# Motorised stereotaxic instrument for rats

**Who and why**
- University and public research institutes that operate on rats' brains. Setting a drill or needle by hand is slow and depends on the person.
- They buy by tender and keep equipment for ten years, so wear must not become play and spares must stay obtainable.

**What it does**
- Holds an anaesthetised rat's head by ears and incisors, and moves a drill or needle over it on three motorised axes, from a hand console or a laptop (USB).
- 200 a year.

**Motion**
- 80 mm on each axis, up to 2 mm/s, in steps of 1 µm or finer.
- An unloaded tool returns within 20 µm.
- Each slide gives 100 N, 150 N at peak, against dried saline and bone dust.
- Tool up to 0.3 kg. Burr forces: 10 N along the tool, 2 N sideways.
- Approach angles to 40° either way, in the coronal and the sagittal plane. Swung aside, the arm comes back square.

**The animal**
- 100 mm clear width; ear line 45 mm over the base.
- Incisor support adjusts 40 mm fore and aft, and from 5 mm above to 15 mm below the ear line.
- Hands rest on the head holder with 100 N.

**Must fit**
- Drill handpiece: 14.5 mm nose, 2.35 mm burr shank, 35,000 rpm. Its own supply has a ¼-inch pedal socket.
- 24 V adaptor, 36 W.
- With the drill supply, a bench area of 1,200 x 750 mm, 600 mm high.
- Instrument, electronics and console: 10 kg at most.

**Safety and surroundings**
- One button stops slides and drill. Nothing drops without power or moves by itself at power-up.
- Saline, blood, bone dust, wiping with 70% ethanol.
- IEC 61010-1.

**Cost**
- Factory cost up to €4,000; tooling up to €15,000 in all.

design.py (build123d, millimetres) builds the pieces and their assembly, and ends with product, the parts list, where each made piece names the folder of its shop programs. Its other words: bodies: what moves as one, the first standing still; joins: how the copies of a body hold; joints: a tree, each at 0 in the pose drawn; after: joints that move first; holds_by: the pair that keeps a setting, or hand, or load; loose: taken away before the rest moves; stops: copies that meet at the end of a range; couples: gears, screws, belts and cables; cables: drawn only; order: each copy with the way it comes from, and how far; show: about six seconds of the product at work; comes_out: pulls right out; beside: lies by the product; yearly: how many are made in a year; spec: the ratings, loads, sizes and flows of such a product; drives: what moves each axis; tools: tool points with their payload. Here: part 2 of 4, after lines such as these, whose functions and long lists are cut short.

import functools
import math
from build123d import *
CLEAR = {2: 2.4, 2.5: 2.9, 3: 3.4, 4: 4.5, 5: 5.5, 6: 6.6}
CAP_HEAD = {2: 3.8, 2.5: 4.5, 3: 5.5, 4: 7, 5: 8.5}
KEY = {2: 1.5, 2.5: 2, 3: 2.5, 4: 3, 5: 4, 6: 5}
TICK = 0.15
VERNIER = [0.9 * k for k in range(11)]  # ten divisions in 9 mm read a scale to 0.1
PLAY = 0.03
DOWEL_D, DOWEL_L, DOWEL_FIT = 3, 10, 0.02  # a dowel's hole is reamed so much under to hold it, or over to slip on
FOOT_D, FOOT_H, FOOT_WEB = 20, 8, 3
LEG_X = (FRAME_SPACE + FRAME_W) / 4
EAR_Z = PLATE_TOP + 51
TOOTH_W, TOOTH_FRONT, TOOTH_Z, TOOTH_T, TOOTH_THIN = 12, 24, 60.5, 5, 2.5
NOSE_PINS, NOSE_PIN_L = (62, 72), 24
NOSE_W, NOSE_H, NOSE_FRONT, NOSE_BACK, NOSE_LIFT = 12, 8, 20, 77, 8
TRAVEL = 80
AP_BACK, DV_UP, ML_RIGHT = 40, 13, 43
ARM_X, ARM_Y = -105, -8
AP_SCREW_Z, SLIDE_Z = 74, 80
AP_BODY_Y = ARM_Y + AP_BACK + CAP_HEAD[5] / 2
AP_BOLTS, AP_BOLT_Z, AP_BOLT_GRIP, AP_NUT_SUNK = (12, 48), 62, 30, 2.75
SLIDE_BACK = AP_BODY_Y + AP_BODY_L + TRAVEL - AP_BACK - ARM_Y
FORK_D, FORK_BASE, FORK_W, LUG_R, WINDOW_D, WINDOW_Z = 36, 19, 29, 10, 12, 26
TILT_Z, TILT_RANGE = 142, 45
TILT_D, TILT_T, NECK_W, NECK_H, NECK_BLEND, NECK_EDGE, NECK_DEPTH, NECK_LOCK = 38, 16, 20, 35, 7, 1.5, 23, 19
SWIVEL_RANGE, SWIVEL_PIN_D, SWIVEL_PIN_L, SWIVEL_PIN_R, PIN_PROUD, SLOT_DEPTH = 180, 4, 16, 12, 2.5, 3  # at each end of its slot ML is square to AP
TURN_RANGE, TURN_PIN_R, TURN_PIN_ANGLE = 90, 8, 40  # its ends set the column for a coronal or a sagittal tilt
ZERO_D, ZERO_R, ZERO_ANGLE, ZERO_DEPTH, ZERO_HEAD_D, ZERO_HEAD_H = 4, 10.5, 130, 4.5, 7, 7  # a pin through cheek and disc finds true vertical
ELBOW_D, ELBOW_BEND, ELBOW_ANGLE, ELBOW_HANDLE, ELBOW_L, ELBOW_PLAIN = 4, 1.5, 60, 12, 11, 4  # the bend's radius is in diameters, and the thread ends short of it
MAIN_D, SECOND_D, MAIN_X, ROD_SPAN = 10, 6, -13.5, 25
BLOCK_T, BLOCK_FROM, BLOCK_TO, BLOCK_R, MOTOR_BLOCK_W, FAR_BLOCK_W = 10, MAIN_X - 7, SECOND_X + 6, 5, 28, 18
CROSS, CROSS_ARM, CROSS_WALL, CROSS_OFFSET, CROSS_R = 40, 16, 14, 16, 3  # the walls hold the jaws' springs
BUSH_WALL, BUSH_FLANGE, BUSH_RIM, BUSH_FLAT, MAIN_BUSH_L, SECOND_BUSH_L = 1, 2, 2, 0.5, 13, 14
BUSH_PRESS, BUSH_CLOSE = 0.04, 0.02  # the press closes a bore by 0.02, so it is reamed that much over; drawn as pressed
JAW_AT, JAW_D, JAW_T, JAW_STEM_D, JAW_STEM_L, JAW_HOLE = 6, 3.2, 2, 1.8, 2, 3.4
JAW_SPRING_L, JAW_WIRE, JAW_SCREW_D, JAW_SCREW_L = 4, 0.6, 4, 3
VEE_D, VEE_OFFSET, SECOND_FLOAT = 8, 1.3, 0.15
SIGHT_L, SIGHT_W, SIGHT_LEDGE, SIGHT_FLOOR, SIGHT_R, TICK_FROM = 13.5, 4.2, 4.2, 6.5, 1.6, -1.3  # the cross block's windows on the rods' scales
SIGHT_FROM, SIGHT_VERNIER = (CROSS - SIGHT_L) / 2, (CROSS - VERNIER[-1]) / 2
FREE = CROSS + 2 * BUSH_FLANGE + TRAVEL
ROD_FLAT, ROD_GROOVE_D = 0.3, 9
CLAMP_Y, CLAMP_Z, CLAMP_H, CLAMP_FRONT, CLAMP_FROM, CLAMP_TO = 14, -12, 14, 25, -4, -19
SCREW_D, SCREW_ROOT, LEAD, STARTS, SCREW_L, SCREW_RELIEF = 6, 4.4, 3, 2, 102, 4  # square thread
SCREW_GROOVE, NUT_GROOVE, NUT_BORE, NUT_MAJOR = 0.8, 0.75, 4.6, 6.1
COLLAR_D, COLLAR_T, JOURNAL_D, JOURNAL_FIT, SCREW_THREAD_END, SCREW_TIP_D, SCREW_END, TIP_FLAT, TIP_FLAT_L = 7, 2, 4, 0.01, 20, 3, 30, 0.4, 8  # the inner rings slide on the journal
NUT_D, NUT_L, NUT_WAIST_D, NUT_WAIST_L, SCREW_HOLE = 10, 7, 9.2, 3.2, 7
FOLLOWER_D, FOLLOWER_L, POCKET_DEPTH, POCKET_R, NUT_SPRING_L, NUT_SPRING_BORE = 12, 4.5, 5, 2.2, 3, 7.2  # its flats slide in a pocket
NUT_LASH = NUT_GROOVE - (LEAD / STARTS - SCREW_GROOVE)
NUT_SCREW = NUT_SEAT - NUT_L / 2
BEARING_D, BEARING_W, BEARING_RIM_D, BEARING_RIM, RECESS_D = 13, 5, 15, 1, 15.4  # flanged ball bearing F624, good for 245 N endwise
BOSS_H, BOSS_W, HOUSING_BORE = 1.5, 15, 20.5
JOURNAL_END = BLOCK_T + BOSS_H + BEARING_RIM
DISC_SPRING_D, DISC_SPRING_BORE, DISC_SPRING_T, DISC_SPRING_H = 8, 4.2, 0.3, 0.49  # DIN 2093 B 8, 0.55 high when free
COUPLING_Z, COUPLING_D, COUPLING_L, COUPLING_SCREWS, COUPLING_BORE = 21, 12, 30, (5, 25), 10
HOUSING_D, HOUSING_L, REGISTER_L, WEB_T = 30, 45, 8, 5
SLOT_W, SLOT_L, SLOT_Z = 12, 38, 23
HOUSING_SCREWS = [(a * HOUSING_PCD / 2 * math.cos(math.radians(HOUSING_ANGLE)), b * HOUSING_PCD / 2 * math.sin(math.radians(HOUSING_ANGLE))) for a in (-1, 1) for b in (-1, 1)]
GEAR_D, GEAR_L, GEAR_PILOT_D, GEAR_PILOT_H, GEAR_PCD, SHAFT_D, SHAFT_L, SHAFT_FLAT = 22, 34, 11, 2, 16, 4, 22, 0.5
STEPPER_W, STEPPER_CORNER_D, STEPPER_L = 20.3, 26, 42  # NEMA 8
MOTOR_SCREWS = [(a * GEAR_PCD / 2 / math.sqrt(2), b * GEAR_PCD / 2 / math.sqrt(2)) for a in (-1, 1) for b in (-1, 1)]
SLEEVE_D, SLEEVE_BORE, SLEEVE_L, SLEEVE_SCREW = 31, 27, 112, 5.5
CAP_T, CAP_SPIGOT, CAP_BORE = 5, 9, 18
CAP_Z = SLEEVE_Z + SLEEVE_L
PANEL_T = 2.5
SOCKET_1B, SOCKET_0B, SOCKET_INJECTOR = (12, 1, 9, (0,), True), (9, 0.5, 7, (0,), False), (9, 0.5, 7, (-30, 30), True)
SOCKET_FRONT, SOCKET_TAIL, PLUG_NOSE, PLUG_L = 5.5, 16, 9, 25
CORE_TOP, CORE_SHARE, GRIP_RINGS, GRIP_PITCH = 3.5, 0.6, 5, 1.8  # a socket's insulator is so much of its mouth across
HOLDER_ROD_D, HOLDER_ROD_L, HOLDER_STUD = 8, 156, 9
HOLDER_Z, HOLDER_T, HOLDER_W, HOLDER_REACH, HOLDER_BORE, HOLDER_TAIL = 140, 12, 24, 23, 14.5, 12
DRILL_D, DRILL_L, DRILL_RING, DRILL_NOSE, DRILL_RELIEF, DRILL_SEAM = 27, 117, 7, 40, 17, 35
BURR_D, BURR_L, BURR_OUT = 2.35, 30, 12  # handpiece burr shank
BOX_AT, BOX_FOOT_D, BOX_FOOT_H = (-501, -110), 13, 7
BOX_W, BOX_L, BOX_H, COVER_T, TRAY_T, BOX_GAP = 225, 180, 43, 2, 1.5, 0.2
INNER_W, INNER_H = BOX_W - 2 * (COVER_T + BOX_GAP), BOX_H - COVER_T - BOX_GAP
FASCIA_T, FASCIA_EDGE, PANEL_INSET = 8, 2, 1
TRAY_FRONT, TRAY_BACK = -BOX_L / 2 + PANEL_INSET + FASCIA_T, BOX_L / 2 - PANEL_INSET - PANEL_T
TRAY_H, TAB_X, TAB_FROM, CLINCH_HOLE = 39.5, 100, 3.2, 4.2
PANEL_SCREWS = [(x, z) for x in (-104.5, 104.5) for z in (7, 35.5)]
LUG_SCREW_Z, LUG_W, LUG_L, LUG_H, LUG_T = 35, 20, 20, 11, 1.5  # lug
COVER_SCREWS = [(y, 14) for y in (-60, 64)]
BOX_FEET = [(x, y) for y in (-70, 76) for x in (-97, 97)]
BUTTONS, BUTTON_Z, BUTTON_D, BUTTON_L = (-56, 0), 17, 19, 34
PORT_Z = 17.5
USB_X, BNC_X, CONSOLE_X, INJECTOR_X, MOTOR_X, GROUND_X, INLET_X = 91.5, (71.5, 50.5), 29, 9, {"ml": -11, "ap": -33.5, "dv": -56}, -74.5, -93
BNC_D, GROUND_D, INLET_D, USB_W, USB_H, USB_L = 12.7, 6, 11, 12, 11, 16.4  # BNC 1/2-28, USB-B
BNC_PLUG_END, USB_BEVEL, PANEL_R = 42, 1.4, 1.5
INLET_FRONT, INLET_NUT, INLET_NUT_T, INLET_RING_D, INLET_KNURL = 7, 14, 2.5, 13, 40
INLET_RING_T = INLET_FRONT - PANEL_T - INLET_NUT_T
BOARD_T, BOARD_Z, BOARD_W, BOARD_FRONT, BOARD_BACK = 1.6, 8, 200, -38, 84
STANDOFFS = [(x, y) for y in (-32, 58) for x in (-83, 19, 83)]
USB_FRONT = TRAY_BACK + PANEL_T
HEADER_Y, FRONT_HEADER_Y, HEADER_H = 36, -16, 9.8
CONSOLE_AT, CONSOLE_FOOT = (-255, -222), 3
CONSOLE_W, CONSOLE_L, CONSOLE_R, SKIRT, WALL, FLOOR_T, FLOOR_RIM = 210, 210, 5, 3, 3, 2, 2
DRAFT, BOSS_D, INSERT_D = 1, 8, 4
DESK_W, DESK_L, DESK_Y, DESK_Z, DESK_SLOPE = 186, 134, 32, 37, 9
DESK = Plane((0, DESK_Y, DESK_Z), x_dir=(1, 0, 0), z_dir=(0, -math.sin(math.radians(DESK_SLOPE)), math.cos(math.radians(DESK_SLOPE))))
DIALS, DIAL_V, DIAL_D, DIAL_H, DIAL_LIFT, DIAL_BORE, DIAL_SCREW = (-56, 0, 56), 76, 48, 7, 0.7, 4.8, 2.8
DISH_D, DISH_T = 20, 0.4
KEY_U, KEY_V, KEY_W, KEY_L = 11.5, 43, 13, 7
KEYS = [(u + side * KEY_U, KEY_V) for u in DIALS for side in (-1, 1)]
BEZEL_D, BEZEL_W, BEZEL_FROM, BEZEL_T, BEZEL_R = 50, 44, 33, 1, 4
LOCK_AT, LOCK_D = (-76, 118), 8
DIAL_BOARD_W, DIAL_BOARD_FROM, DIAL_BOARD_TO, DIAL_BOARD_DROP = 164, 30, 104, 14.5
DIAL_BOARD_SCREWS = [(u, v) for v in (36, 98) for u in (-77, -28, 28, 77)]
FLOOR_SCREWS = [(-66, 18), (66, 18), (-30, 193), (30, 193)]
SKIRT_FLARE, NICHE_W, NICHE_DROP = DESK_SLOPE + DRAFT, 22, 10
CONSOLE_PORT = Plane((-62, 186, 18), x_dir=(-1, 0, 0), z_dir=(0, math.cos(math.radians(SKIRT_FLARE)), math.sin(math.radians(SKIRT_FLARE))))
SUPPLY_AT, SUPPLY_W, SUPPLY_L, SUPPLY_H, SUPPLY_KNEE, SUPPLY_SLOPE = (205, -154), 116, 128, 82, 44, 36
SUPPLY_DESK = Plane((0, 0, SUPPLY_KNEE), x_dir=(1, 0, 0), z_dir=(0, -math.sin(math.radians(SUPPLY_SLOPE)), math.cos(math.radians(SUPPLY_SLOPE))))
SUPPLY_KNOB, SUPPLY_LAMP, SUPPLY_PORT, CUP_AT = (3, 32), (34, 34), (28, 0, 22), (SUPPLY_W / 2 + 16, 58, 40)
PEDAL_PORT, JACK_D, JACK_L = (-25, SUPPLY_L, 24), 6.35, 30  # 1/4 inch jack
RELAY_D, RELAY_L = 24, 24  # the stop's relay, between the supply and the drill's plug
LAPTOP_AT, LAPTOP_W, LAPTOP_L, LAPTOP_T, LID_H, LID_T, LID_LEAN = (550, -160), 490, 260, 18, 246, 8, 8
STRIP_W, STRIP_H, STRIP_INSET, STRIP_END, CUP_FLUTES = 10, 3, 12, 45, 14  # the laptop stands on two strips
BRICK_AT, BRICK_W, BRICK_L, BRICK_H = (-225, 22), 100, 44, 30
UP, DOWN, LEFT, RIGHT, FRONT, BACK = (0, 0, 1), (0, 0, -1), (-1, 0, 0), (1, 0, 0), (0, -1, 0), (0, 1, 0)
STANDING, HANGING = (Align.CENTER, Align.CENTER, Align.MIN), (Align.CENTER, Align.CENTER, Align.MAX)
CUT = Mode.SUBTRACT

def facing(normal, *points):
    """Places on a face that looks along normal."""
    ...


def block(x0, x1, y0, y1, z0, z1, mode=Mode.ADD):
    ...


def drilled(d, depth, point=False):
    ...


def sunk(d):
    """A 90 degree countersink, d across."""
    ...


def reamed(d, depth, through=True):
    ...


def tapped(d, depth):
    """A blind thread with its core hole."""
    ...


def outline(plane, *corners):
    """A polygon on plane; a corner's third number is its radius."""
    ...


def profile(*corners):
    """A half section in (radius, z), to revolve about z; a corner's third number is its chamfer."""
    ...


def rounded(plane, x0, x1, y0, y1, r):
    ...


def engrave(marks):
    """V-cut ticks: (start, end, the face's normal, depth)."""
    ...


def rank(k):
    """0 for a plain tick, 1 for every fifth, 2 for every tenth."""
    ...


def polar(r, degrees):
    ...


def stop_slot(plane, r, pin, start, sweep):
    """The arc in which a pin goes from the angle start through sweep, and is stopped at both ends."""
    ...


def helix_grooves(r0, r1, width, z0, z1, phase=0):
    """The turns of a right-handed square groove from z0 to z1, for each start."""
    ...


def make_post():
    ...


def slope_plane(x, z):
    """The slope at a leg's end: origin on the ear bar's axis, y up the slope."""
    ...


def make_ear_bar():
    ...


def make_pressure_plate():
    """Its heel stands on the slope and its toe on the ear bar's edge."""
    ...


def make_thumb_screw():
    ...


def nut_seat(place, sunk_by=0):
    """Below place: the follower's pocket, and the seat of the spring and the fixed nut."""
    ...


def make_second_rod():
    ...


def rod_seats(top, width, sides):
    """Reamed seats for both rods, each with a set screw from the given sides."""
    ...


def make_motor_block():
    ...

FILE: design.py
def turn_slot():
    return stop_slot(Plane((MAIN_X, 0, -BLOCK_T)), TURN_PIN_R, DOWEL_D, TURN_PIN_ANGLE - TURN_RANGE, TURN_RANGE)


def make_foot_block():
    with BuildPart() as end:
        extrude(rounded(Plane.XY, BLOCK_FROM, BLOCK_TO, -FAR_BLOCK_W / 2, FAR_BLOCK_W / 2, BLOCK_R), -BLOCK_T)
        rod_seats(0, FAR_BLOCK_W, (-1,))
        extrude(turn_slot(), SLOT_DEPTH, mode=CUT)
    return end.part


def make_tool_block():
    with BuildPart() as end:
        extrude(rounded(Plane.XY, BLOCK_FROM, BLOCK_TO, -FAR_BLOCK_W / 2, FAR_BLOCK_W / 2, BLOCK_R), -BLOCK_T)
        extrude(outline(Plane.YZ, (0, CLAMP_FROM), (CLAMP_FRONT, CLAMP_FROM), (CLAMP_FRONT, CLAMP_TO), (0, CLAMP_TO)), CLAMP_H / 2, both=True)
        rod_seats(0, FAR_BLOCK_W, (1,))
        with facing(LEFT, (-CLAMP_H / 2, CLAMP_Y, CLAMP_Z)):
            reamed(HOLDER_ROD_D, CLAMP_H)
        with facing(BACK, (0, CLAMP_FRONT, CLAMP_Z)):
            drilled(4, CLAMP_FRONT - CLAMP_Y)
    return end.part


# The cross block's two ways, DV and ML: origin on the main rod in the face toward the motor, z toward the motor, x toward the screw
WAYS = [Plane((0, 0, CROSS_ARM / 2)).location, Plane((-CROSS_ARM / 2, CROSS_OFFSET, 0), x_dir=DOWN, z_dir=LEFT).location]
SIGHTS = [WAYS[0], WAYS[1] * Rot(0, 0, -90)]  # a scale looks along -y: DV's to the front, ML's up
MAIN_BUSHES = [way * end for way in WAYS for end in (Pos(), Location((0, 0, -CROSS), (0, 180, 0)))]  # a jaw lies toward -y: DV's at the front, ML's at the back
SECOND_BUSHES = [way * Pos(ROD_SPAN, 0) for way in WAYS]
NUT_SCREWS = [way * Location((-MAIN_X, 0, -NUT_SCREW), (90, 0, 0)) for way in WAYS]
JAW_SCREWS = [bush * Location((0, 0, -JAW_AT), (90, 0, 0)) for bush in MAIN_BUSHES + SECOND_BUSHES]
JAW_FACES = [MAIN_D / 2 - ROD_FLAT] * 2 + [MAIN_D / 2 - PLAY / 2] * 2 + [SECOND_D / 2 - PLAY / 2] * 2  # DV's main jaws bear on the scale's flat


def sight_floor(sight):
    """The floor of a window: x across the rod, y along it toward the motor."""
    return Plane(sight * Plane.XZ.offset(SIGHT_FLOOR).location)


def sight_openings(sight):
    """On the floor: the window, and the slot in it that opens on the rod."""
    return [rounded(sight_floor(sight), left, TICK_FROM + SIGHT_W, -SIGHT_FROM - SIGHT_L, -SIGHT_FROM, SIGHT_R) for left in (TICK_FROM - SIGHT_LEDGE, TICK_FROM)]


def sight_marks(sight):
    floor = sight_floor(sight)
    at = lambda x, s: tuple(floor.from_local_coords((x, -SIGHT_VERNIER - s)))
    return [(at(TICK_FROM, s), at(TICK_FROM - 1.2 - 0.4 * rank(k), s), tuple(floor.z_dir), TICK) for k, s in enumerate(VERNIER)]


def make_cross_block():
    """Origin where the two main rods cross, seen from the front: DV runs in front of ML."""
    a, far, back = CROSS_ARM / 2, CROSS - CROSS_ARM / 2, CROSS_OFFSET + CROSS_WALL
    with BuildPart() as cross:
        extrude(rounded(Plane.XY.offset(a), -a, far, -CROSS_WALL, back, CROSS_R), -CROSS)
        block(a, far, -CROSS_WALL, back, -far, -a, CUT)
        for way in WAYS:
            with Locations(way):
                reamed(MAIN_D + 2 * BUSH_WALL, CROSS)
                with Locations((ROD_SPAN, 0)):
                    reamed(SECOND_D + 2 * BUSH_WALL, CROSS_ARM)
                with Locations((-MAIN_X, 0)):
                    drilled(SCREW_HOLE, CROSS_ARM)
            nut_seat(way * Pos(-MAIN_X, 0))
        for places, d in ((NUT_SCREWS, 3), (JAW_SCREWS, JAW_SCREW_D)):
            with Locations(*[place * Pos(0, 0, CROSS_WALL) for place in places]):
                drilled(d, CROSS_WALL)
        for sight in SIGHTS:
            window, slot = sight_openings(sight)
            extrude(window, CROSS_WALL, mode=CUT)
            extrude(slot, -SIGHT_FLOOR / 2, mode=CUT)
            engrave(sight_marks(sight))
    return cross.part


def guide_bush(d, length, relief):
    """Its jaw lies toward -y, and a flat on the flange clocks it in the press. relief: the outline that widens the bore."""
    r, rim = d / 2 + BUSH_WALL + BUSH_PRESS / 2, d / 2 + BUSH_RIM
    with BuildPart() as bush:
        revolve(profile((d / 2, -length, 0.2), (r, -length, 0.3), (r, 0), (rim, 0), (rim, BUSH_FLANGE, 0.3), (d / 2, BUSH_FLANGE, 0.3)), Axis.Z)
        extrude(relief, length, both=True, mode=CUT)
        block(-d, d, -d, BUSH_FLAT - rim, 0, BUSH_FLANGE, CUT)
        with facing(FRONT, (0, -r, -JAW_AT)):
            drilled(JAW_HOLE, r)
    return bush.part


def make_main_bush():
    with BuildSketch() as vee:
        with Locations((0, VEE_OFFSET)):
            Circle(VEE_D / 2)
    return guide_bush(MAIN_D, MAIN_BUSH_L, vee.sketch)


def make_second_bush():
    with BuildSketch() as oblong:
        SlotCenterToCenter(2 * SECOND_FLOAT, SECOND_D)
    return guide_bush(SECOND_D, SECOND_BUSH_L, oblong.sketch)


def make_jaw():
    """z = 0 lies on the rod; the stem holds the spring."""
    r, stem, top = JAW_D / 2, JAW_STEM_D / 2, JAW_T + JAW_STEM_L
    with BuildPart() as jaw:
        revolve(profile((0, 0), (r, 0, 0.3), (r, JAW_T), (stem, JAW_T), (stem, top, 0.3), (0, top)), Axis.Z)
    return jaw.part


# ---- Drive
def make_lead_screw():
    r, root, journal, tip = SCREW_D / 2, SCREW_ROOT / 2, (JOURNAL_D - JOURNAL_FIT) / 2, SCREW_TIP_D / 2 - 0.01
    with BuildPart() as screw:
        revolve(profile((0, -SCREW_L), (r, -SCREW_L, 0.9), (r, -SCREW_RELIEF), (root - 0.1, -SCREW_RELIEF), (root - 0.1, 0), (0, 0)), Axis.Z)
        for start in helix_grooves(root, r + 0.2, SCREW_GROOVE, -SCREW_L, -SCREW_RELIEF):
            add(start, mode=CUT)
        revolve(profile((0, 0), (COLLAR_D / 2, 0, 0.3), (COLLAR_D / 2, COLLAR_T), (journal, COLLAR_T), (journal, JOURNAL_END),
                        (JOURNAL_D / 2, JOURNAL_END), (JOURNAL_D / 2, SCREW_THREAD_END - JOURNAL_D / 2 + tip), (tip, SCREW_THREAD_END), (tip, SCREW_END, 0.3), (0, SCREW_END)), Axis.Z)
        block(-r, r, -r, TIP_FLAT - SCREW_TIP_D / 2, SCREW_END - TIP_FLAT_L, SCREW_END, CUT)
    return screw.part


def nut_thread(length, shift):
    """Shifted so that one flank lies on the screw."""
    for start in helix_grooves(NUT_BORE / 2 - 0.2, NUT_MAJOR / 2, NUT_GROOVE, -length, 0, LEAD / STARTS / 2 + shift):
        add(start, mode=CUT)


def make_nut():
    """It is turned until the follower stands flush, and locked by a set screw in its waist."""
    r, waist, land = NUT_D / 2 - PLAY / 2, NUT_WAIST_D / 2, (NUT_L - NUT_WAIST_L) / 2
    with BuildPart() as nut:
        revolve(profile((NUT_BORE / 2, 0), (r, 0, 0.3), (r, -land), (waist, -land), (waist, land - NUT_L), (r, land - NUT_L), (r, -NUT_L, 0.5), (NUT_BORE / 2, -NUT_L)), Axis.Z)
        nut_thread(NUT_L, -NUT_LASH / 2)
    return nut.part


def make_follower_nut():
    r = FOLLOWER_D / 2
    with BuildPart() as nut:
        revolve(profile((NUT_BORE / 2, 0), (r, 0, 0.3), (r, -FOLLOWER_L, 0.3), (NUT_BORE / 2, -FOLLOWER_L)), Axis.Z)
        block(-NUT_D / 2, NUT_D / 2, -FOLLOWER_D, FOLLOWER_D, -FOLLOWER_D, 1, Mode.INTERSECT)
        nut_thread(FOLLOWER_L, NUT_LASH / 2)
    return nut.part


def make_disc_spring():
    """As pressed; its inner edge stands on z = 0."""
    r, bore = DISC_SPRING_D / 2, DISC_SPRING_BORE / 2
    with BuildPart() as spring:
        revolve(profile((bore, 0), (r, DISC_SPRING_H - DISC_SPRING_T), (r, DISC_SPRING_H), (bore, DISC_SPRING_T)), Axis.Z)
    return spring.part


def make_bearing_outer():
    """Outer ring, balls and shields; z = 0 is under the flange."""
    r, rim, low = BEARING_D / 2, BEARING_RIM_D / 2, BEARING_RIM - BEARING_W
    with BuildPart() as ring:
        revolve(profile((5.5, low), (r, low, 0.2), (r, 0), (rim, 0), (rim, BEARING_RIM), (5.5, BEARING_RIM), (5.5, BEARING_RIM - 0.3), (3.5, BEARING_RIM - 0.3), (3.5, low + 0.3), (5.5, low + 0.3)), Axis.Z)
    return ring.part


def make_bearing_inner():
    return tube(6.96, JOURNAL_D, BEARING_RIM - BEARING_W, BEARING_RIM)


def make_coupling():
    """A beam coupling, which bears the offset between gear shaft and screw."""
    r = COUPLING_D / 2
    with BuildPart() as coupling:
        revolve(profile((SCREW_TIP_D / 2, 0, 0.3), (r, 0, 0.5), (r, COUPLING_L, 0.5), (SHAFT_D / 2, COUPLING_L, 0.3), (SHAFT_D / 2, COUPLING_BORE), (SCREW_TIP_D / 2, COUPLING_BORE)), Axis.Z)
        for k, z in enumerate(range(COUPLING_BORE + 1, COUPLING_L - COUPLING_BORE + 1, 2)):
            with Locations(Location((0, 0, z), (0, 0, 180 * k))):
                block(-r, r, -r, r / 2, -0.2, 0.2, CUT)
        with facing(FRONT, *[(0, -r, z) for z in COUPLING_SCREWS]):
            drilled(3, r)
    return coupling.part


def make_housing():
    r, register, bore, top = HOUSING_D / 2, SLEEVE_BORE / 2 - 0.04, HOUSING_BORE / 2, HOUSING_L + REGISTER_L
    with BuildPart() as housing:
        revolve(profile((bore, 0, 0.4), (r, 0, 0.4), (r, HOUSING_L), (register, HOUSING_L), (register, top, 0.5), (GEAR_PILOT_D / 2, top, 0.4), (GEAR_PILOT_D / 2, top - WEB_T), (bore, top - WEB_T)), Axis.Z)
        for plane in (Plane.XZ, Plane.YZ):
            with BuildSketch(plane):
                with Locations((0, SLOT_Z)):
                    SlotOverall(SLOT_L, SLOT_W, rotation=90)
            extrude(amount=r, both=True, mode=CUT)
        with facing(DOWN, *[(*p, 0) for p in HOUSING_SCREWS]):
            tapped(2.5, 5.8)
        with Locations(*[(*p, top) for p in MOTOR_SCREWS]):
            drilled(CLEAR[2], WEB_T)
        for side in (-1, 1):
            with facing((side, 0, 0), (side * register, 0, HOUSING_L + SLEEVE_SCREW)):
                tapped(2, 4.7)
    return housing.part


def make_sleeve():
    r, bore = SLEEVE_D / 2, SLEEVE_BORE / 2
    with BuildPart() as sleeve:
        revolve(profile((bore, 0, 0.3), (r, 0, 0.3), (r, SLEEVE_L, 0.3), (bore, SLEEVE_L, 0.3)), Axis.Z)
        for side in (-1, 1):
            with facing((side, 0, 0), *[(side * r, 0, z) for z in (SLEEVE_SCREW, SLEEVE_L - SLEEVE_SCREW)]):
                drilled(CLEAR[2], 3)
                sunk(2.24 * 2)
    return sleeve.part


def make_cap():
    r, spigot, hole = SLEEVE_D / 2, SLEEVE_BORE / 2 - 0.04, SOCKET_1B[0] / 2 + 0.1
    with BuildPart() as cap:
        revolve(profile((CAP_BORE / 2, -CAP_SPIGOT, 0.4), (spigot, -CAP_SPIGOT, 0.5), (spigot, 0), (r, 0), (r, CAP_T, 1), (hole, CAP_T), (hole, CAP_T - PANEL_T), (CAP_BORE / 2, CAP_T - PANEL_T)), Axis.Z)
        for side in (-1, 1):
            with facing((side, 0, 0), (side * spigot, 0, -SLEEVE_SCREW)):
                drilled(2, spigot - CAP_BORE / 2 + 0.5)
    return cap.part


def make_gear_motor():
    """Planetary head and stepper; z = 0 is the head's face."""
    with BuildPart() as motor:
        revolve(profile((SHAFT_D / 2 + 0.05, -GEAR_PILOT_H), (GEAR_PILOT_D / 2 - 0.02, -GEAR_PILOT_H, 0.3), (GEAR_PILOT_D / 2 - 0.02, 0), (GEAR_D / 2, 0, 0.4), (GEAR_D / 2, GEAR_L), (0, GEAR_L), (0, 8), (SHAFT_D / 2 + 0.05, 8)), Axis.Z)
        for z0, z1, corner in ((0, 7, STEPPER_CORNER_D), (7, STEPPER_L - 9, STEPPER_CORNER_D - 2), (STEPPER_L - 9, STEPPER_L, STEPPER_CORNER_D)):
            with BuildSketch(Plane.XY.offset(GEAR_L + z0)):
                Rectangle(STEPPER_W, STEPPER_W)
                Circle(corner / 2, mode=Mode.INTERSECT)
            extrude(amount=z1 - z0)
        block(-4, 4, -2, 2, GEAR_L + STEPPER_L, GEAR_L + STEPPER_L + 4)
        with facing(DOWN, *[(*p, 0) for p in MOTOR_SCREWS]):
            drilled(2, 4.5)
    return motor.part


def make_gear_shaft():
    with BuildPart() as shaft:
        revolve(profile((0, -SHAFT_L), (SHAFT_D / 2 - 0.01, -SHAFT_L, 0.3), (SHAFT_D / 2 - 0.01, 8), (0, 8)), Axis.Z)
        block(-3, 3, -3, SHAFT_FLAT - SHAFT_D / 2, -SHAFT_L, 12 - SHAFT_L, CUT)
    return shaft.part


# ---- Drill and its holder
def make_holder_rod():
    r = HOLDER_ROD_D / 2 - PLAY / 2
    with BuildPart() as rod:  # M5 stud
        revolve(profile((0, -HOLDER_STUD), (2.5, -HOLDER_STUD, 0.6), (2.5, 0), (r, 0), (r, HOLDER_ROD_L, 0.8), (0, HOLDER_ROD_L)), Axis.Z)
    return rod.part


def make_drill_holder():
    w = HOLDER_W / 2
    with BuildPart() as holder:
        tail = -HOLDER_REACH - HOLDER_TAIL / 2
        extrude(outline(Plane.XY, (w, -w, 6), (w, w, 6), (-7, w, 10), (tail, HOLDER_TAIL / 2, 4), (tail, -HOLDER_TAIL / 2, 4), (-7, -w, 10)), HOLDER_T)
        with Locations((0, 0, HOLDER_T)):
            reamed(HOLDER_BORE, HOLDER_T)
        with Locations((-HOLDER_REACH, 0, HOLDER_T)):
            drilled(5, HOLDER_T)
            drilled(CLEAR[5], 2)
        with facing(RIGHT, (w, 0, HOLDER_T / 2)):
            drilled(ELBOW_D, w)
    return holder.part


def make_drill_motor():
    r = DRILL_D / 2
    with BuildPart() as motor:
        top = DRILL_RING + DRILL_L
        seam = top - DRILL_SEAM
        revolve(outline(Plane.XZ, (0, DRILL_RING), (9.5, DRILL_RING), (r - 0.5, DRILL_RING + 22, 80), (r - 0.5, seam - 0.8), (r - 1.2, seam - 0.8), (r - 1.2, seam), (r + 0.4, seam), (r + 0.4, seam + 9),
                        (r, seam + 10), (r, top - 5, 8), (4.2, top + 1, 3), (3, top + DRILL_RELIEF), (0, top + DRILL_RELIEF)), Axis.Z)
    return motor.part


def make_drill_nose():
    """z = 0 is the shoulder that lies on the holder."""
    r = HOLDER_BORE / 2 - PLAY / 2
    with BuildPart() as nose:
        revolve(profile((0, DRILL_RING), (8.8, DRILL_RING), (8.8, 0), (r, 0), (r, -18), (5, -22), (4.6, -34), (3.2, -DRILL_NOSE), (2.05, -DRILL_NOSE), (2.05, -16), (0, -16)), Axis.Z)
    return nose.part


def make_drill_collet():
    with BuildPart() as collet:
        revolve(profile((0, -16), (2, -16), (2, -DRILL_NOSE - 1), (BURR_D / 2, -DRILL_NOSE - 1), (BURR_D / 2, BURR_L - BURR_OUT - DRILL_NOSE), (0, BURR_L - BURR_OUT - DRILL_NOSE)), Axis.Z)
    return collet.part


def make_burr():
    with BuildPart() as burr:
        revolve(profile((0, 0.7), (0.35, 0.7), (0.45, 2), (BURR_D / 2, 7), (BURR_D / 2, BURR_L), (0, BURR_L)), Axis.Z)
        with Locations((0, 0, 0.7)):
            Sphere(0.7)
    return burr.part


# ---- Drive box
def make_tray():
    w, t = INNER_W / 2, TRAY_T
    with BuildPart() as tray:
        section = outline(Plane.XZ.offset(-TRAY_FRONT - 2 * t), (-w, TRAY_H), (-w, 0, 2 * t), (w, 0, 2 * t), (w, TRAY_H), (w - t, TRAY_H), (w - t, t, t), (t - w, t, t), (t - w, TRAY_H))
        extrude(section, TRAY_FRONT - TRAY_BACK + 4 * t)
        for side in (-1, 1):
            for end, way in ((TRAY_FRONT, 1), (TRAY_BACK, -1)):
                tab = [(w, 4 * t), (w, 0, 2 * t), (TAB_X, 0), (TAB_X, t), (w - t, t, t), (w - t, 4 * t)]
                extrude(outline(Plane.XY.offset(TAB_FROM), *[(side * c[0], end + way * c[1], *c[2:]) for c in tab]), TRAY_H - TAB_FROM)
            with facing((side, 0, 0), *[(side * w, *p) for p in COVER_SCREWS]):
                drilled(CLINCH_HOLE, t)
        with facing(BACK, *[(x, TRAY_BACK, z) for x, z in PANEL_SCREWS]):
            drilled(CLINCH_HOLE, t)
        with facing(FRONT, *[(x, TRAY_FRONT, z) for x, z in PANEL_SCREWS]):
            drilled(CLEAR[2.5], t)
        with Locations(*[(*p, t) for p in BOX_FEET + STANDOFFS]):
            drilled(CLINCH_HOLE, t)
    return tray.part


def make_cover():
    w, t = BOX_W / 2, COVER_T
    with BuildPart() as cover:  # corners as round as the brake leaves them
        section = outline(Plane.XZ, (-w, 0), (-w, BOX_H, 2 * t), (w, BOX_H, 2 * t), (w, 0), (w - t, 0), (w - t, BOX_H - t, t), (t - w, BOX_H - t, t), (t - w, 0))
        extrude(section, BOX_L / 2, both=True)
        for side in (-1, 1):
            with facing((side, 0, 0), *[(side * w, *p) for p in COVER_SCREWS]):
                drilled(CLEAR[2.5], t)
                sunk(2.24 * 2.5)
    return cover.part


def make_cover_lug():
    """Spot-welded under the cover; z = 0 is its upper face, y = 0 its rear face."""
    t = LUG_T
    with BuildPart() as lug:
        extrude(outline(Plane.YZ, (-LUG_L, 0), (0, 0, 2 * t), (0, -LUG_H), (-t, -LUG_H), (-t, -t, t), (-LUG_L, -t)), LUG_W / 2, both=True)
        with facing(BACK, (0, 0, LUG_SCREW_Z + COVER_T - BOX_H)):
            drilled(CLINCH_HOLE, t)
    return lug.part


def panel_outline(*lower_radius):
    w = INNER_W / 2
    return outline(Plane.XZ, (-w, 0, *lower_radius), (w, 0, *lower_radius), (w, INNER_H, COVER_T), (-w, INNER_H, COVER_T))


USB_Z = BOARD_Z + BOARD_T + USB_H / 2
PORTS = [(x, BNC_D) for x in BNC_X] + [(x, SOCKET_0B[0]) for x in (CONSOLE_X, INJECTOR_X)] + [(x, SOCKET_1B[0]) for x in MOTOR_X.values()] + [(GROUND_X, GROUND_D), (INLET_X, INLET_D)]
REAR_SCREWS = PANEL_SCREWS + [(0, LUG_SCREW_Z)]


def make_rear_panel():
    with BuildPart() as panel:
        extrude(panel_outline(PANEL_R), -PANEL_T)
        for x, d in PORTS:
            with facing(BACK, (x, PANEL_T, PORT_Z)):
                drilled(d + 0.3, PANEL_T)
        block(USB_X - USB_W / 2 - 0.7, USB_X + USB_W / 2 + 0.7, 0, PANEL_T, USB_Z - USB_H / 2 - 0.5, USB_Z + USB_H / 2 + 0.5, CUT)
        with facing(BACK, *[(x, PANEL_T, z) for x, z in REAR_SCREWS]):
            drilled(CLEAR[2.5], PANEL_T)
            sunk(2.24 * 2.5)
    return panel.part


def make_fascia():
    with BuildPart() as fascia:
        extrude(panel_outline(), FASCIA_T)
        edge = outline(Plane.YZ, (-FASCIA_T, INNER_H - FASCIA_EDGE), (FASCIA_EDGE - FASCIA_T, INNER_H), (-FASCIA_T, INNER_H))
        extrude(edge, INNER_W, both=True, mode=CUT)
        with facing(BACK, *[(x, 0, BUTTON_Z) for x in BUTTONS]):
            drilled(BUTTON_D + 0.2, FASCIA_T)
        with facing(BACK, *[(x, 0, z) for x, z in PANEL_SCREWS]):
            tapped(2.5, 5.3)
    return fascia.part


def make_drive_board():
    with BuildPart() as board:
        block(-BOARD_W / 2, BOARD_W / 2, BOARD_FRONT, BOARD_BACK, 0, BOARD_T)
        with Locations(*[(*p, BOARD_T) for p in STANDOFFS]):
            drilled(3.2, BOARD_T)
        with Locations(*[(USB_X + side * 6, USB_FRONT - 10.3, BOARD_T) for side in (-1, 1)]):  # the USB socket's shield legs
            drilled(2.3, BOARD_T)
    return board.part


# ---- Console
def console_body(inset, foot):
    """The wedge, so much inside its outer skin, from the height foot up."""
    lean, flare = inset * 1.25, (SKIRT - foot) * math.tan(math.radians(SKIRT_FLARE))
    with BuildPart() as wedge:
        base, hem = [rounded(Plane.XY.offset(z), lean - CONSOLE_W / 2, CONSOLE_W / 2 - lean, lean - out, CONSOLE_L - lean + out, CONSOLE_R - inset / 2) for z, out in ((SKIRT, 0), (foot, flare))]
        desk = rounded(DESK.offset(-inset), inset * 0.8 - DESK_W / 2, DESK_W / 2 - inset * 0.8, inset * 0.5, DESK_L - inset * 0.5, CONSOLE_R - inset / 2)
        loft([base, desk], ruled=True)
        if not inset:
            fillet(wedge.faces().filter_by(DESK)[0].edges(), 2)
        loft([hem, base], ruled=True)
    return wedge.part


def bezel_outline(plane, play=0):
    with BuildSketch(plane) as bezel:
        Circle(BEZEL_D / 2 + play)
        with Locations((0, (BEZEL_FROM - DIAL_V) / 2)):
            RectangleRounded(BEZEL_W + 2 * play, DIAL_V - BEZEL_FROM + 2 * play, BEZEL_R + play)
    return bezel.sketch


def floor_boss_cores():
    room = console_body(WALL, -1)
    with BuildPart() as cores:
        with facing(DESK.z_dir, *[(x, y + 1, -1) for x, y in FLOOR_SCREWS]):
            Cone(1.5, 1.2, 30, align=STANDING)
        add(room, mode=Mode.INTERSECT)
    return cores.part


def make_console_shell():
    """Drawn from its mould square to the desk."""
    outer, room, cores, flare = console_body(0, 0), console_body(WALL, -1), floor_boss_cores(), math.tan(math.radians(DRAFT))

    def niche(wall):
        w, foot = NICHE_W / 2 + wall, -NICHE_DROP - wall
        extrude(outline(CONSOLE_PORT.offset(-wall), (-w, foot, 2 + wall), (w, foot, 2 + wall), (w + 40 * flare, foot + 40), (-w - 40 * flare, foot + 40)), 30, mode=Mode.ADD if wall else CUT)

    with BuildPart() as shell:
        with facing(DESK.z_dir, *[(x, y + 1, -1) for x, y in FLOOR_SCREWS]):
            Cone(BOSS_D / 2, BOSS_D / 2 + 40 * flare, 40, align=STANDING)
        with Locations(*[DESK.location * Pos(u, v, 0) for u, v in DIAL_BOARD_SCREWS]):
            Cone(BOSS_D / 2, BOSS_D / 2 + DIAL_BOARD_DROP * flare, DIAL_BOARD_DROP, align=HANGING)
        niche(PANEL_T)
        add(outer, mode=Mode.INTERSECT)
        add(cores, mode=CUT)
        add(outer - room)
        niche(0)
        with Locations(CONSOLE_PORT):
            drilled(SOCKET_0B[0] + 0.3, PANEL_T)
        seat = rounded(Plane.XY.offset(FLOOR_T), FLOOR_RIM - CONSOLE_W / 2, CONSOLE_W / 2 - FLOOR_RIM, FLOOR_RIM, CONSOLE_L - FLOOR_RIM, CONSOLE_R - FLOOR_RIM)
        extrude(seat, FLOOR_T, dir=DOWN, taper=-SKIRT_FLARE, mode=CUT)
        with facing(DOWN, *[(*p, FLOOR_T) for p in FLOOR_SCREWS]):
            drilled(INSERT_D, 7, point=True)
        with Locations(*[DESK.location * Location((u, v, -DIAL_BOARD_DROP), (180, 0, 0)) for u, v in DIAL_BOARD_SCREWS]):
            drilled(INSERT_D, 6)
            Cone(1.6, 1.8, DIAL_BOARD_DROP - WALL, align=HANGING, mode=CUT)
        for u in DIALS:
            extrude(bezel_outline(Plane(DESK.location * Pos(u, DIAL_V)), 0.25), -BEZEL_T, mode=CUT)
        with BuildSketch(DESK):
            with Locations(*[(u, DIAL_V) for u in DIALS]):
                Circle(4)
            with Locations(*KEYS):
                SlotOverall(KEY_W + 1.4, KEY_L + 1.4)
            with Locations(LOCK_AT):
                Circle(LOCK_D / 2 + 0.15)
        extrude(amount=-WALL - 0.1, mode=CUT)
    return shell.part


def make_console_floor():
    rim = FLOOR_RIM + 0.4
    with BuildPart() as floor:
        extrude(rounded(Plane.XY, rim - CONSOLE_W / 2, CONSOLE_W / 2 - rim, rim, CONSOLE_L - rim, CONSOLE_R - rim), FLOOR_T)
        with Locations(*[(*p, FLOOR_T) for p in FLOOR_SCREWS]):
            drilled(CLEAR[3], FLOOR_T)
    return floor.part


def make_bezel():
    with BuildPart() as bezel:
        extrude(bezel_outline(Plane.XY), BEZEL_T)
        with BuildSketch():
            Circle(4)
            with Locations(*[(side * KEY_U, KEY_V - DIAL_V) for side in (-1, 1)]):
                SlotOverall(KEY_W + 1, KEY_L + 1)
        extrude(amount=BEZEL_T, mode=CUT)
    return bezel.part


def make_dial():
    r = DIAL_D / 2
    with BuildPart() as dial:  # knurled rim
        revolve(profile((0, 0), (r, 0, 0.5), (r, DIAL_H, 1), (0, DIAL_H)), Axis.Z)
        with Locations((0, 0, DIAL_H)):
            drilled(DISH_D, DISH_T)
        with facing(DOWN, (0, 0, 0)):
            reamed(6, DIAL_BORE + 0.7, through=False)
        with facing(BACK, (0, r, DIAL_SCREW)):
            drilled(3.2, r - 11, point=True)
            drilled(3, r)
    return dial.part


def make_dial_board():
    with BuildPart() as board:
        block(-DIAL_BOARD_W / 2, DIAL_BOARD_W / 2, DIAL_BOARD_FROM, DIAL_BOARD_TO, 0, BOARD_T)
        with Locations(*[(*p, BOARD_T) for p in DIAL_BOARD_SCREWS]):
            drilled(3.2, BOARD_T)
        with BuildSketch():
            with Locations(*[(u, DIAL_V + side * 5.6) for u in DIALS for side in (-1, 1)]):  # the encoders' legs
                SlotOverall(2.8, 1.5)
        extrude(amount=BOARD_T, mode=CUT)
    return board.part


# ---- Standard parts
def hexagon(across, z0, z1, mode=Mode.ADD):
    with BuildSketch(Plane.XY.offset(z0)) as section:
        RegularPolygon(across / 2, 6, major_radius=False)
    extrude(section.sketch, z1 - z0, mode=mode)


def cap_screw(d, length):
    with BuildPart() as screw:
        revolve(profile((0, -length), (d / 2, -length, 0.12 * d), (d / 2, 0), (CAP_HEAD[d] / 2, 0), (CAP_HEAD[d] / 2, d, 0.08 * d), (0, d)), Axis.Z)
        hexagon(KEY[d], 0.45 * d, d, CUT)
    return screw.part

def sunk_screw(d, length, cross=False):
    with BuildPart() as screw:
        revolve(profile((0, -length), (d / 2, -length, 0.1 * d), (d / 2, -0.62 * d), (1.12 * d, 0), (0, 0)), Axis.Z)
        if cross:
            for plane in (Plane.XZ, Plane.YZ):
                extrude(outline(plane, (-0.58 * d, 0), (-0.2 * d, -0.6 * d), (0.2 * d, -0.6 * d), (0.58 * d, 0)), 0.12 * d, both=True, mode=CUT)
        else:
            hexagon(0.65 * d, -0.44 * d, 0, CUT)
    return screw.part


def button_screw(d, length):
    head = {2.5: 4.7, 3: 5.7, 4: 7.6}[d] / 2
    with BuildPart() as screw:
        revolve(profile((0, -length), (d / 2, -length, 0.12 * d), (d / 2, 0), (head, 0), (head, 0.083 * d), (0.91 * head, 0.22 * d), (0.41 * head, 0.55 * d), (0, 0.55 * d)), Axis.Z)
        hexagon(0.63 * d, 0.22 * d, d, CUT)
    return screw.part


def set_screw(d, length):
    with BuildPart() as screw:
        revolve(profile((0, -length), (d / 2, -length, 0.12 * d), (d / 2, 0), (0, 0)), Axis.Z)
        hexagon(d / 2, -0.39 * length, 0, CUT)
    return screw.part


def dowel(d, length):
    with BuildPart() as pin:
        revolve(profile((0, 0), (d / 2, 0, 0.1 * d), (d / 2, length, 0.1 * d), (0, length)), Axis.Z)
    return pin.part


def lock_nut():
    """M4, with a nylon insert."""
    with BuildPart() as nut:
        revolve(profile((2, 0), (3.5, 0), (4.1, 0.45), (4.1, 2.75), (3.5, 3.2), (3.3, 3.2), (3.3, 4.5), (2.8, 5), (2, 5)), Axis.Z)
        hexagon(7, 0, 5, Mode.INTERSECT)
    return nut.part


def tube(d, bore, z0, z1):
    with BuildPart() as ring:
        revolve(profile((bore / 2, z0), (d / 2, z0), (d / 2, z1), (bore / 2, z1)), Axis.Z)
    return ring.part


def clinch_nut(d):
    with BuildPart() as nut:
        revolve(profile((d / 2, -0.9), (CLINCH_HOLE / 2, -0.9), (CLINCH_HOLE / 2, 0), (3.15, 0), (3.15, 1.5), (d / 2, 1.5)), Axis.Z)
    return nut.part


def screwed_foot(d, height, screw, web):
    r, head = d / 2, screw + 0.3
    with BuildPart() as foot:
        revolve(profile((CLEAR[screw] / 2, 0), (r, 0), (r - 0.6, -height, 0.8), (head, -height), (head, -web), (CLEAR[screw] / 2, -web)), Axis.Z)
    return foot.part


def stuck_foot():
    with BuildPart() as foot:
        Cone(5.05, 6, CONSOLE_FOOT, align=HANGING)
    return foot.part


def panel_nut(thread, outside, height, six_sided=False):
    with BuildPart() as nut:
        if six_sided:
            hexagon(outside, 0, height)
        else:
            revolve(profile((0, 0), (outside / 2, 0), (outside / 2, height, 1.2), (0, height)), Axis.Z)
            with BuildSketch():
                Rectangle(2 * outside, outside - 1)
            extrude(amount=height, mode=Mode.INTERSECT)
        Cylinder(thread / 2, height, align=STANDING, mode=CUT)
    return nut.part


# Panel parts: z = 0 is the panel's inner face, and z points out.
def socket(size):
    thread, _, mouth, keys, seventh = size
    floor, core = SOCKET_FRONT - PLUG_NOSE, CORE_SHARE * mouth / 2
    with BuildPart() as body:
        revolve(profile((0, -SOCKET_TAIL), (mouth / 2 - 1, -SOCKET_TAIL), (mouth / 2 - 1, -12), (thread / 2 - 0.5, -12), (thread / 2 - 0.5, -2.5), (thread / 2 + 1, -2.5), (thread / 2 + 1, 0),
                        (thread / 2, 0), (thread / 2, SOCKET_FRONT, 0.3), (mouth / 2, SOCKET_FRONT, 0.4), (mouth / 2, floor), (core, floor), (core, CORE_TOP, 0.2), (0, CORE_TOP)), Axis.Z)
        with Locations(*[(0, 0, CORE_TOP)] * seventh, *[(*polar(0.6 * core, a), CORE_TOP) for a in range(0, 360, 60)]):
            drilled(0.8, 3)
        with Locations(*[Rot(0, 0, a) for a in keys]):
            block(-0.6, 0.6, mouth / 2 - 0.5, mouth / 2 + 0.6, 1, SOCKET_FRONT, CUT)
    return body.part


def plug(size):
    thread, _, mouth, _, _ = size
    r, end = thread / 2, SOCKET_FRONT + PLUG_L
    with BuildPart() as body:
        revolve(profile((0, SOCKET_FRONT - PLUG_NOSE), (mouth / 2, SOCKET_FRONT - PLUG_NOSE, 0.5), (mouth / 2, SOCKET_FRONT), (r - 0.6, SOCKET_FRONT), (r - 0.6, SOCKET_FRONT + 3), (r, SOCKET_FRONT + 4),
                        (r, end - 10), (r - 0.8, end - 9), (r - 0.8, end - 7), (r - 0.4, end - 7), (r - 0.4, end - 3), (3, end), (0, end)), Axis.Z)
        block(-0.5, 0.5, 0, mouth / 2 + 0.5, 1.5, SOCKET_FRONT)
        Cylinder(CORE_SHARE * mouth / 2 + 0.1, 2 * CORE_TOP + 0.2, mode=CUT)
        for k in range(GRIP_RINGS):
            z = SOCKET_FRONT + 5.9 + k * GRIP_PITCH
            revolve(profile((r - 0.3, z), (r + 0.3, z - 0.6), (r + 0.3, z + 0.6)), Axis.Z, mode=CUT)
    return body.part


def make_bnc_socket():
    with BuildPart() as bnc:
        revolve(profile((0, -14), (1, -14), (1, -9), (5.5, -9), (5.5, -2), (7.5, -2), (7.5, 0), (BNC_D / 2, 0), (BNC_D / 2, 7), (4.8, 7), (4.8, 22, 0.3), (4.15, 22), (4.15, 13), (2.3, 13), (2.3, 19), (0.7, 19), (0.7, 14), (0, 14)), Axis.Z)
        for side in (-1, 1):
            with facing((0, side, 0), (0, side * 4.5, 18)):
                Cylinder(1, 1, align=STANDING)
    return bnc.part


def make_bnc_plug():
    with BuildPart() as bnc:
        revolve(profile((2.4, 14), (4.15, 14, 0.3), (4.15, 22), (5.7, 22), (5.7, 15), (7.2, 15), (7.2, 28, 0.5), (4.5, 28), (4.5, BNC_PLUG_END - 6), (2.5, BNC_PLUG_END), (0, BNC_PLUG_END), (0, 22), (2.4, 22)), Axis.Z)
    return bnc.part


def make_ground_socket():
    with BuildPart() as post:
        revolve(profile((0, -12), (GROUND_D / 2, -12, 0.5), (GROUND_D / 2, PANEL_T), (4.2, PANEL_T), (4.2, PANEL_T + 2.5, 0.6), (2, PANEL_T + 2.5, 0.4), (2, -10), (0, -10)), Axis.Z)
    return post.part


def make_inlet():
    with BuildPart() as inlet:  # for a 5.5 x 2.1 plug
        revolve(profile((0, -15), (3, -15), (3, -10), (5.5, -10), (5.5, -2), (6.5, -2), (6.5, 0), (INLET_D / 2, 0), (INLET_D / 2, INLET_FRONT), (2.75, INLET_FRONT, 0.4),
                        (2.75, -3), (1, -3), (1, 5, 0.4), (0, 5)), Axis.Z)
    return inlet.part


def make_inlet_ring():
    r = INLET_RING_D / 2
    with BuildPart() as ring:
        revolve(profile((INLET_D / 2, 0), (r, 0), (r, INLET_RING_T, 0.2), (INLET_D / 2, INLET_RING_T)), Axis.Z)
        with BuildSketch():
            with PolarLocations(r, INLET_KNURL):
                Rectangle(0.5, 0.5, rotation=45)
        extrude(amount=INLET_RING_T, mode=CUT)
    return ring.part


def make_dc_plug():
    with BuildPart() as dc:
        revolve(profile((1.05, -2.5), (2.75, -2.5, 0.3), (2.75, 7), (4.8, 7), (4.8, 24), (2.8, 32), (0, 32), (0, 6), (1.05, 6)), Axis.Z)
    return dc.part


def usb_section(y, spare=0):
    """The USB-B mouth, with its two bevels on top."""
    w, low, high = 4.25 + spare, 1.6 - spare, 9.4 + spare
    half = [(w, low, 0.5), (w, high - USB_BEVEL), (w - USB_BEVEL, high)]
    return outline(Plane.XZ.offset(-y), *half, *[(-c[0], *c[1:]) for c in half[::-1]])


def make_usb_socket():
    """Its mouth is at y = 0 and looks along y; it stands on z = 0."""
    with BuildPart() as usb:
        block(-USB_W / 2, USB_W / 2, -USB_L, 0, 0, USB_H)
        extrude(usb_section(0), 9, mode=CUT)
        block(-2.8, 2.8, -9, -0.5, 3.9, 7.1)
    return usb.part


def make_usb_plug():
    with BuildPart() as usb:  # a touch over the socket's mouth, for the socket's spring fingers
        extrude(usb_section(3, 0.01), 12)
        block(-2.9, 2.9, -9, 0, 3.8, 7.2, CUT)
        extrude(rounded(Plane.XZ.offset(-3), -6, 6, 0, USB_H, 2), -26)
    return usb.part


def header(ways):
    """JST XH header with its keyed plug in it."""
    with BuildPart() as pair:
        Box(2.5 * ways + 2.4, 5.75, 7, align=STANDING)
        Box(2.5 * ways + 1, 4.1, HEADER_H, align=STANDING)
    return pair.part


def panel_button(d, length):
    """z = 0 is the panel's outer face."""
    r = d / 2
    with BuildPart() as button:
        revolve(profile((0, -length), (0.6 * r, -length), (0.6 * r, 5 - length), (r - 0.7, 5 - length), (r - 0.7, -0.5 * length), (r, -0.5 * length), (r, 0), (1.16 * r, 0), (1.16 * r, 1.8, 0.6), (0.85 * r, 1.8), (0.85 * r, -3), (0, -3)), Axis.Z)
    return button.part


def button_cap(d):
    with BuildPart() as cap:
        revolve(profile((0, -3), (0.425 * d - 0.05, -3), (0.425 * d - 0.05, 2.2, 0.5), (0, 2.2)), Axis.Z)
    return cap.part


def make_encoder():
    with BuildPart() as encoder:
        Box(12, 11.6, 6, align=STANDING)
        Cylinder(3.5, 11, align=STANDING)
        with Locations((0, 0, 11)):
            drilled(6.05, 7)
    return encoder.part


def make_encoder_shaft():
    top = DIAL_BOARD_DROP + DIAL_LIFT + DIAL_BORE
    with BuildPart() as shaft:
        revolve(profile((0, 4), (2.99, 4), (2.99, top, 0.4), (0, top)), Axis.Z)
        block(-3, 3, 1.5, 3, top - 7, top, CUT)
    return shaft.part


def make_key():
    """A tactile switch with its cap on."""
    with BuildPart() as key:
        Box(6, 6, 4, align=STANDING)
        Cylinder(1.75, 9, align=STANDING)
        with BuildSketch(Plane.XY.offset(8)):
            SlotOverall(KEY_W, KEY_L)
        extrude(amount=DIAL_BOARD_DROP + 2 - 8)
        fillet(key.edges().group_by(Axis.Z)[-1], 0.8)
    return key.part


def make_drill_supply():
    run = (SUPPLY_H - SUPPLY_KNEE) / math.tan(math.radians(SUPPLY_SLOPE))
    with BuildPart() as supply:
        side = outline(Plane.YZ, (0, 2, 11), (SUPPLY_L, 2, 11), (SUPPLY_L, SUPPLY_H, 18), (run, SUPPLY_H, 40), (0, SUPPLY_KNEE, 18))
        extrude(side, SUPPLY_W / 2, both=True)
        fillet([e for f in supply.faces().filter_by(Axis.X) for e in f.edges()], 10)
        with Locations(*[(x, y, 0) for x in (-40, 40) for y in (20, SUPPLY_L - 20)]):
            Cylinder(6, 2, align=STANDING)
        with Locations(SUPPLY_DESK.location * Pos(*SUPPLY_KNOB)):
            drilled(33, 2)
        with facing(FRONT, SUPPLY_PORT):
            drilled(12, 8)
        with Locations(SUPPLY_DESK.location * Pos(*SUPPLY_LAMP)):
            Cylinder(2, 1, align=STANDING)
        with facing(BACK, PEDAL_PORT):
            drilled(JACK_D, JACK_L)
    return supply.part


def make_supply_knob():
    with BuildPart() as knob:
        revolve(profile((0, -2), (16, -2), (15, 10, 1.5), (0, 10)), Axis.Z)
    return knob.part


def make_supply_cup():
    with BuildPart() as cup:
        revolve(profile((0, 0), (11, 0, 1), (15.5, 48), (13.5, 48), (9.2, 2), (0, 2)), Axis.Z)
        with Locations(*[Rot(0, 0, 360 * (k + 0.5) / CUP_FLUTES) * Plane((12.9, 0, 4), z_dir=(4.5, 0, 48)).location for k in range(CUP_FLUTES)]):
            Cylinder(2, 40, align=STANDING, mode=CUT)
        block(SUPPLY_W / 2 - CUP_AT[0], -11.5, -5, 5, 10, 24)
    return cup.part


def make_drill_plug():
    with BuildPart() as din:
        revolve(profile((0, -8), (6, -8), (6, 0), (9, 0), (9, 20, 2), (4, 22), (3, 30), (0, 30)), Axis.Z)
    return din.part


def make_drill_relay():
    """A plug for the supply at one end, and a socket for the drill's plug at the other."""
    r = RELAY_D / 2
    with BuildPart() as relay:
        revolve(profile((0, -8), (6, -8), (6, 0), (r, 0, 1), (r, RELAY_L, 1), (6, RELAY_L), (6, RELAY_L - 8), (0, RELAY_L - 8)), Axis.Z)
    return relay.part


def make_laptop_base():
    w = LAPTOP_W / 2
    with BuildPart() as base:
        extrude(rounded(Plane.XY.offset(STRIP_H), -w, w, 0, LAPTOP_L, 12), LAPTOP_T - STRIP_H)
        chamfer(base.edges().group_by(Axis.Z)[0], 6)
        for y in (STRIP_INSET, LAPTOP_L - STRIP_INSET - STRIP_W):
            extrude(rounded(Plane.XY, STRIP_END - w, w - STRIP_END, y, y + STRIP_W, 4), STRIP_H)
        extrude(rounded(Plane.XY.offset(LAPTOP_T), 30 - w, w - 30, 100, LAPTOP_L - 30, 4), -1.5, mode=CUT)
        extrude(rounded(Plane.XY.offset(LAPTOP_T), -70, 70, 14, 88, 4), -0.5, mode=CUT)
        with Locations((0, (LAPTOP_L + 70) / 2, LAPTOP_T - 1.5)):
            with GridLocations(28, 25, 15, 5):
                Box(24, 21, 1.3, align=STANDING)
    return base.part


SCREEN_SIDE, SCREEN_FROM, SCREEN_TOP = 8, 16, 21


def make_laptop_lid():
    w = LAPTOP_W / 2
    with BuildPart() as lid:
        extrude(outline(Plane.XZ, (-w, 0), (w, 0), (w, LID_H, 8), (-w, LID_H, 8)), -LID_T)
        block(SCREEN_SIDE - w, w - SCREEN_SIDE, 0, 2, SCREEN_FROM, LID_H - SCREEN_TOP, CUT)
        with facing(FRONT, (0, 0, LID_H - SCREEN_TOP / 2)):  # camera
            drilled(6, 0.6)
    return lid.part


def make_laptop_screen():
    with BuildPart() as screen:
        block(SCREEN_SIDE - LAPTOP_W / 2, LAPTOP_W / 2 - SCREEN_SIDE, 0.5, 2, SCREEN_FROM, LID_H - SCREEN_TOP)
    return screen.part


def make_power_adaptor():
    with BuildPart() as brick:
        Box(BRICK_W, BRICK_L, BRICK_H, align=STANDING)
        fillet(brick.edges(), 4)
    return brick.part


# ---- Places
def on(normal, point):
    return Plane(point, z_dir=normal).location


def seated(normal, face, length):
    """A screw that looks along normal, with its tip on the point face."""
    return on(normal, face) * Pos(0, 0, length)


NECK_Z = TILT_Z + NECK_H
CROSS_Z = NECK_Z + BLOCK_T + FREE - DV_UP - BUSH_FLANGE - CROSS_ARM / 2
CROSS_AT = Pos(ARM_X, ARM_Y, CROSS_Z)
JAWS = [CROSS_AT * place * Pos(0, 0, face) for place, face in zip(JAW_SCREWS, JAW_FACES)]
AP_BODY_AT = Pos(ARM_X, AP_BODY_Y, 0)
AP = Plane((ARM_X, ARM_Y + SLIDE_BACK, AP_SCREW_Z), x_dir=RIGHT, z_dir=BACK).location
DV = Pos(ARM_X - MAIN_X, ARM_Y, NECK_Z + BLOCK_T + FREE)
ML = Plane((ARM_X - CROSS_ARM / 2 - BUSH_FLANGE - ML_RIGHT, ARM_Y + CROSS_OFFSET, CROSS_Z + MAIN_X), x_dir=DOWN, z_dir=LEFT).location
DRIVES = [AP, DV, ML]
HALF_TURN = Rot(0, 0, 180)
ROTORS = [AP, DV, ML * HALF_TURN]
FOLLOWER_Z = [AP_BACK - TRAVEL - AP_NUT_SUNK, -DV_UP - BUSH_FLANGE, -ML_RIGHT - BUSH_FLANGE]
FOLLOWERS = [d * Pos(0, 0, z) * Rot(0, 0, z * 360 / LEAD) for d, z in zip(DRIVES, FOLLOWER_Z)]
BEARINGS = (on(DOWN, (0, 0, COLLAR_T + BEARING_RIM)), Pos(0, 0, BLOCK_T + BOSS_H))
ZERO_PIN_AT = (ARM_X + polar(ZERO_R, ZERO_ANGLE)[0], ARM_Y + FORK_W / 2, TILT_Z + polar(ZERO_R, ZERO_ANGLE)[1])
TOOL_BLOCK_AT = ML * Pos(0, 0, -FREE)
ROD_X, TOOL_Y, CLAMP_HEIGHT = (TOOL_BLOCK_AT * Pos(0, CLAMP_Y, CLAMP_Z)).position
TOOL_X = ROD_X + HOLDER_REACH
DRILL_AT = Pos(TOOL_X, TOOL_Y, HOLDER_Z + HOLDER_T)
BURR_TIP = (TOOL_X, TOOL_Y, HOLDER_Z + HOLDER_T - DRILL_NOSE - BURR_OUT)
NOSE_Z = TOOTH_Z + TOOTH_T + NOSE_LIFT
SLOPES = [slope_plane(side * LEG_X, EAR_Z).location for side in (-1, 1)]
TILT_SCREW_AT = Plane((ARM_X, ARM_Y - FORK_W / 2, TILT_Z), x_dir=RIGHT, z_dir=FRONT).location
BOX = Pos(*BOX_AT, BOX_FOOT_H)
CONSOLE = Pos(*CONSOLE_AT, CONSOLE_FOOT)
ON_DESK = CONSOLE * DESK.location
SUPPLY = Pos(*SUPPLY_AT, 0)
LAPTOP = Pos(*LAPTOP_AT, 0)
LID = LAPTOP * Pos(0, LAPTOP_L - 16, LAPTOP_T + LID_T * math.sin(math.radians(LID_LEAN))) * Rot(-LID_LEAN, 0, 0)


def port(x):
    return BOX * Plane((x, TRAY_BACK, PORT_Z), x_dir=LEFT, z_dir=BACK).location


CAP_PORTS = [d * Pos(0, 0, CAP_Z + CAP_T - PANEL_T) for d in DRIVES]
PORTS_1B = CAP_PORTS + [port(MOTOR_X[axis]) for axis in ("ap", "dv", "ml")]
PORTS_0B = [port(CONSOLE_X), CONSOLE * CONSOLE_PORT.location * Pos(0, 0, -PANEL_T)]
BUTTONS_AT = [BOX * on(FRONT, (x, TRAY_FRONT - FASCIA_T, BUTTON_Z)) for x in BUTTONS]
USB_AT = BOX * Pos(USB_X, USB_FRONT, BOARD_Z + BOARD_T)
UNDER_DIAL_BOARD = ON_DESK * Pos(0, 0, -DIAL_BOARD_DROP - BOARD_T)
FLIP = Rot(180, 0, 0)

if __name__ == "__main__":
    post, thumb, ear_bar, strap = make_post(), make_thumb_screw(), make_ear_bar(), make_pressure_plate()
    motor_block, second_rod, main_bush, second_bush = make_motor_block(), make_second_rod(), make_main_bush(), make_second_bush()
    lead_screw, nut, follower, coupling, housing, sleeve, cap = make_lead_screw(), make_nut(), make_follower_nut(), make_coupling(), make_housing(), make_sleeve(), make_cap()
    bearing_outer, bearing_inner, disc_spring, screw_nut = make_bearing_outer(), make_bearing_inner(), make_disc_spring(), lock_nut()
    jaw, jaw_spring, jaw_screw, main_rod_screw = make_jaw(), tube(JAW_D, JAW_D - 2 * JAW_WIRE, 0, JAW_SPRING_L), set_screw(JAW_SCREW_D, JAW_SCREW_L), set_screw(4, 4)
    nut_spring, pin = tube(NUT_D - 0.2, NUT_SPRING_BORE, -NUT_SPRING_L, 0), dowel(DOWEL_D, DOWEL_L)
    motor, shaft, bezel, dial, key, encoder, encoder_shaft = make_gear_motor(), make_gear_shaft(), make_bezel(), make_dial(), make_key(), make_encoder(), make_encoder_shaft()
    foot, foot_screw, post_screw, ap_bolt = screwed_foot(FOOT_D, FOOT_H, 4, FOOT_WEB), button_screw(4, 8), sunk_screw(6, 55), cap_screw(5, 40)
    set_4, set_8, nose_pin, case_nut, foot_nut = set_screw(3, 4), set_screw(3, 8), dowel(DOWEL_D, NOSE_PIN_L), clinch_nut(2.5), clinch_nut(3)
    tongue_screw, housing_screw, motor_screw, sleeve_screw = cap_screw(3, 12), cap_screw(2.5, 12), cap_screw(2, 8), sunk_screw(2, 6)
    socket_1b, socket_0b, plug_1b, plug_0b = socket(SOCKET_1B), socket(SOCKET_0B), plug(SOCKET_1B), plug(SOCKET_0B)
    ring_1b, ring_0b, bnc, bnc_nut = panel_nut(12, 15, 2.5), panel_nut(9, 12, 2.5), make_bnc_socket(), panel_nut(BNC_D, 16.5, 2.5)
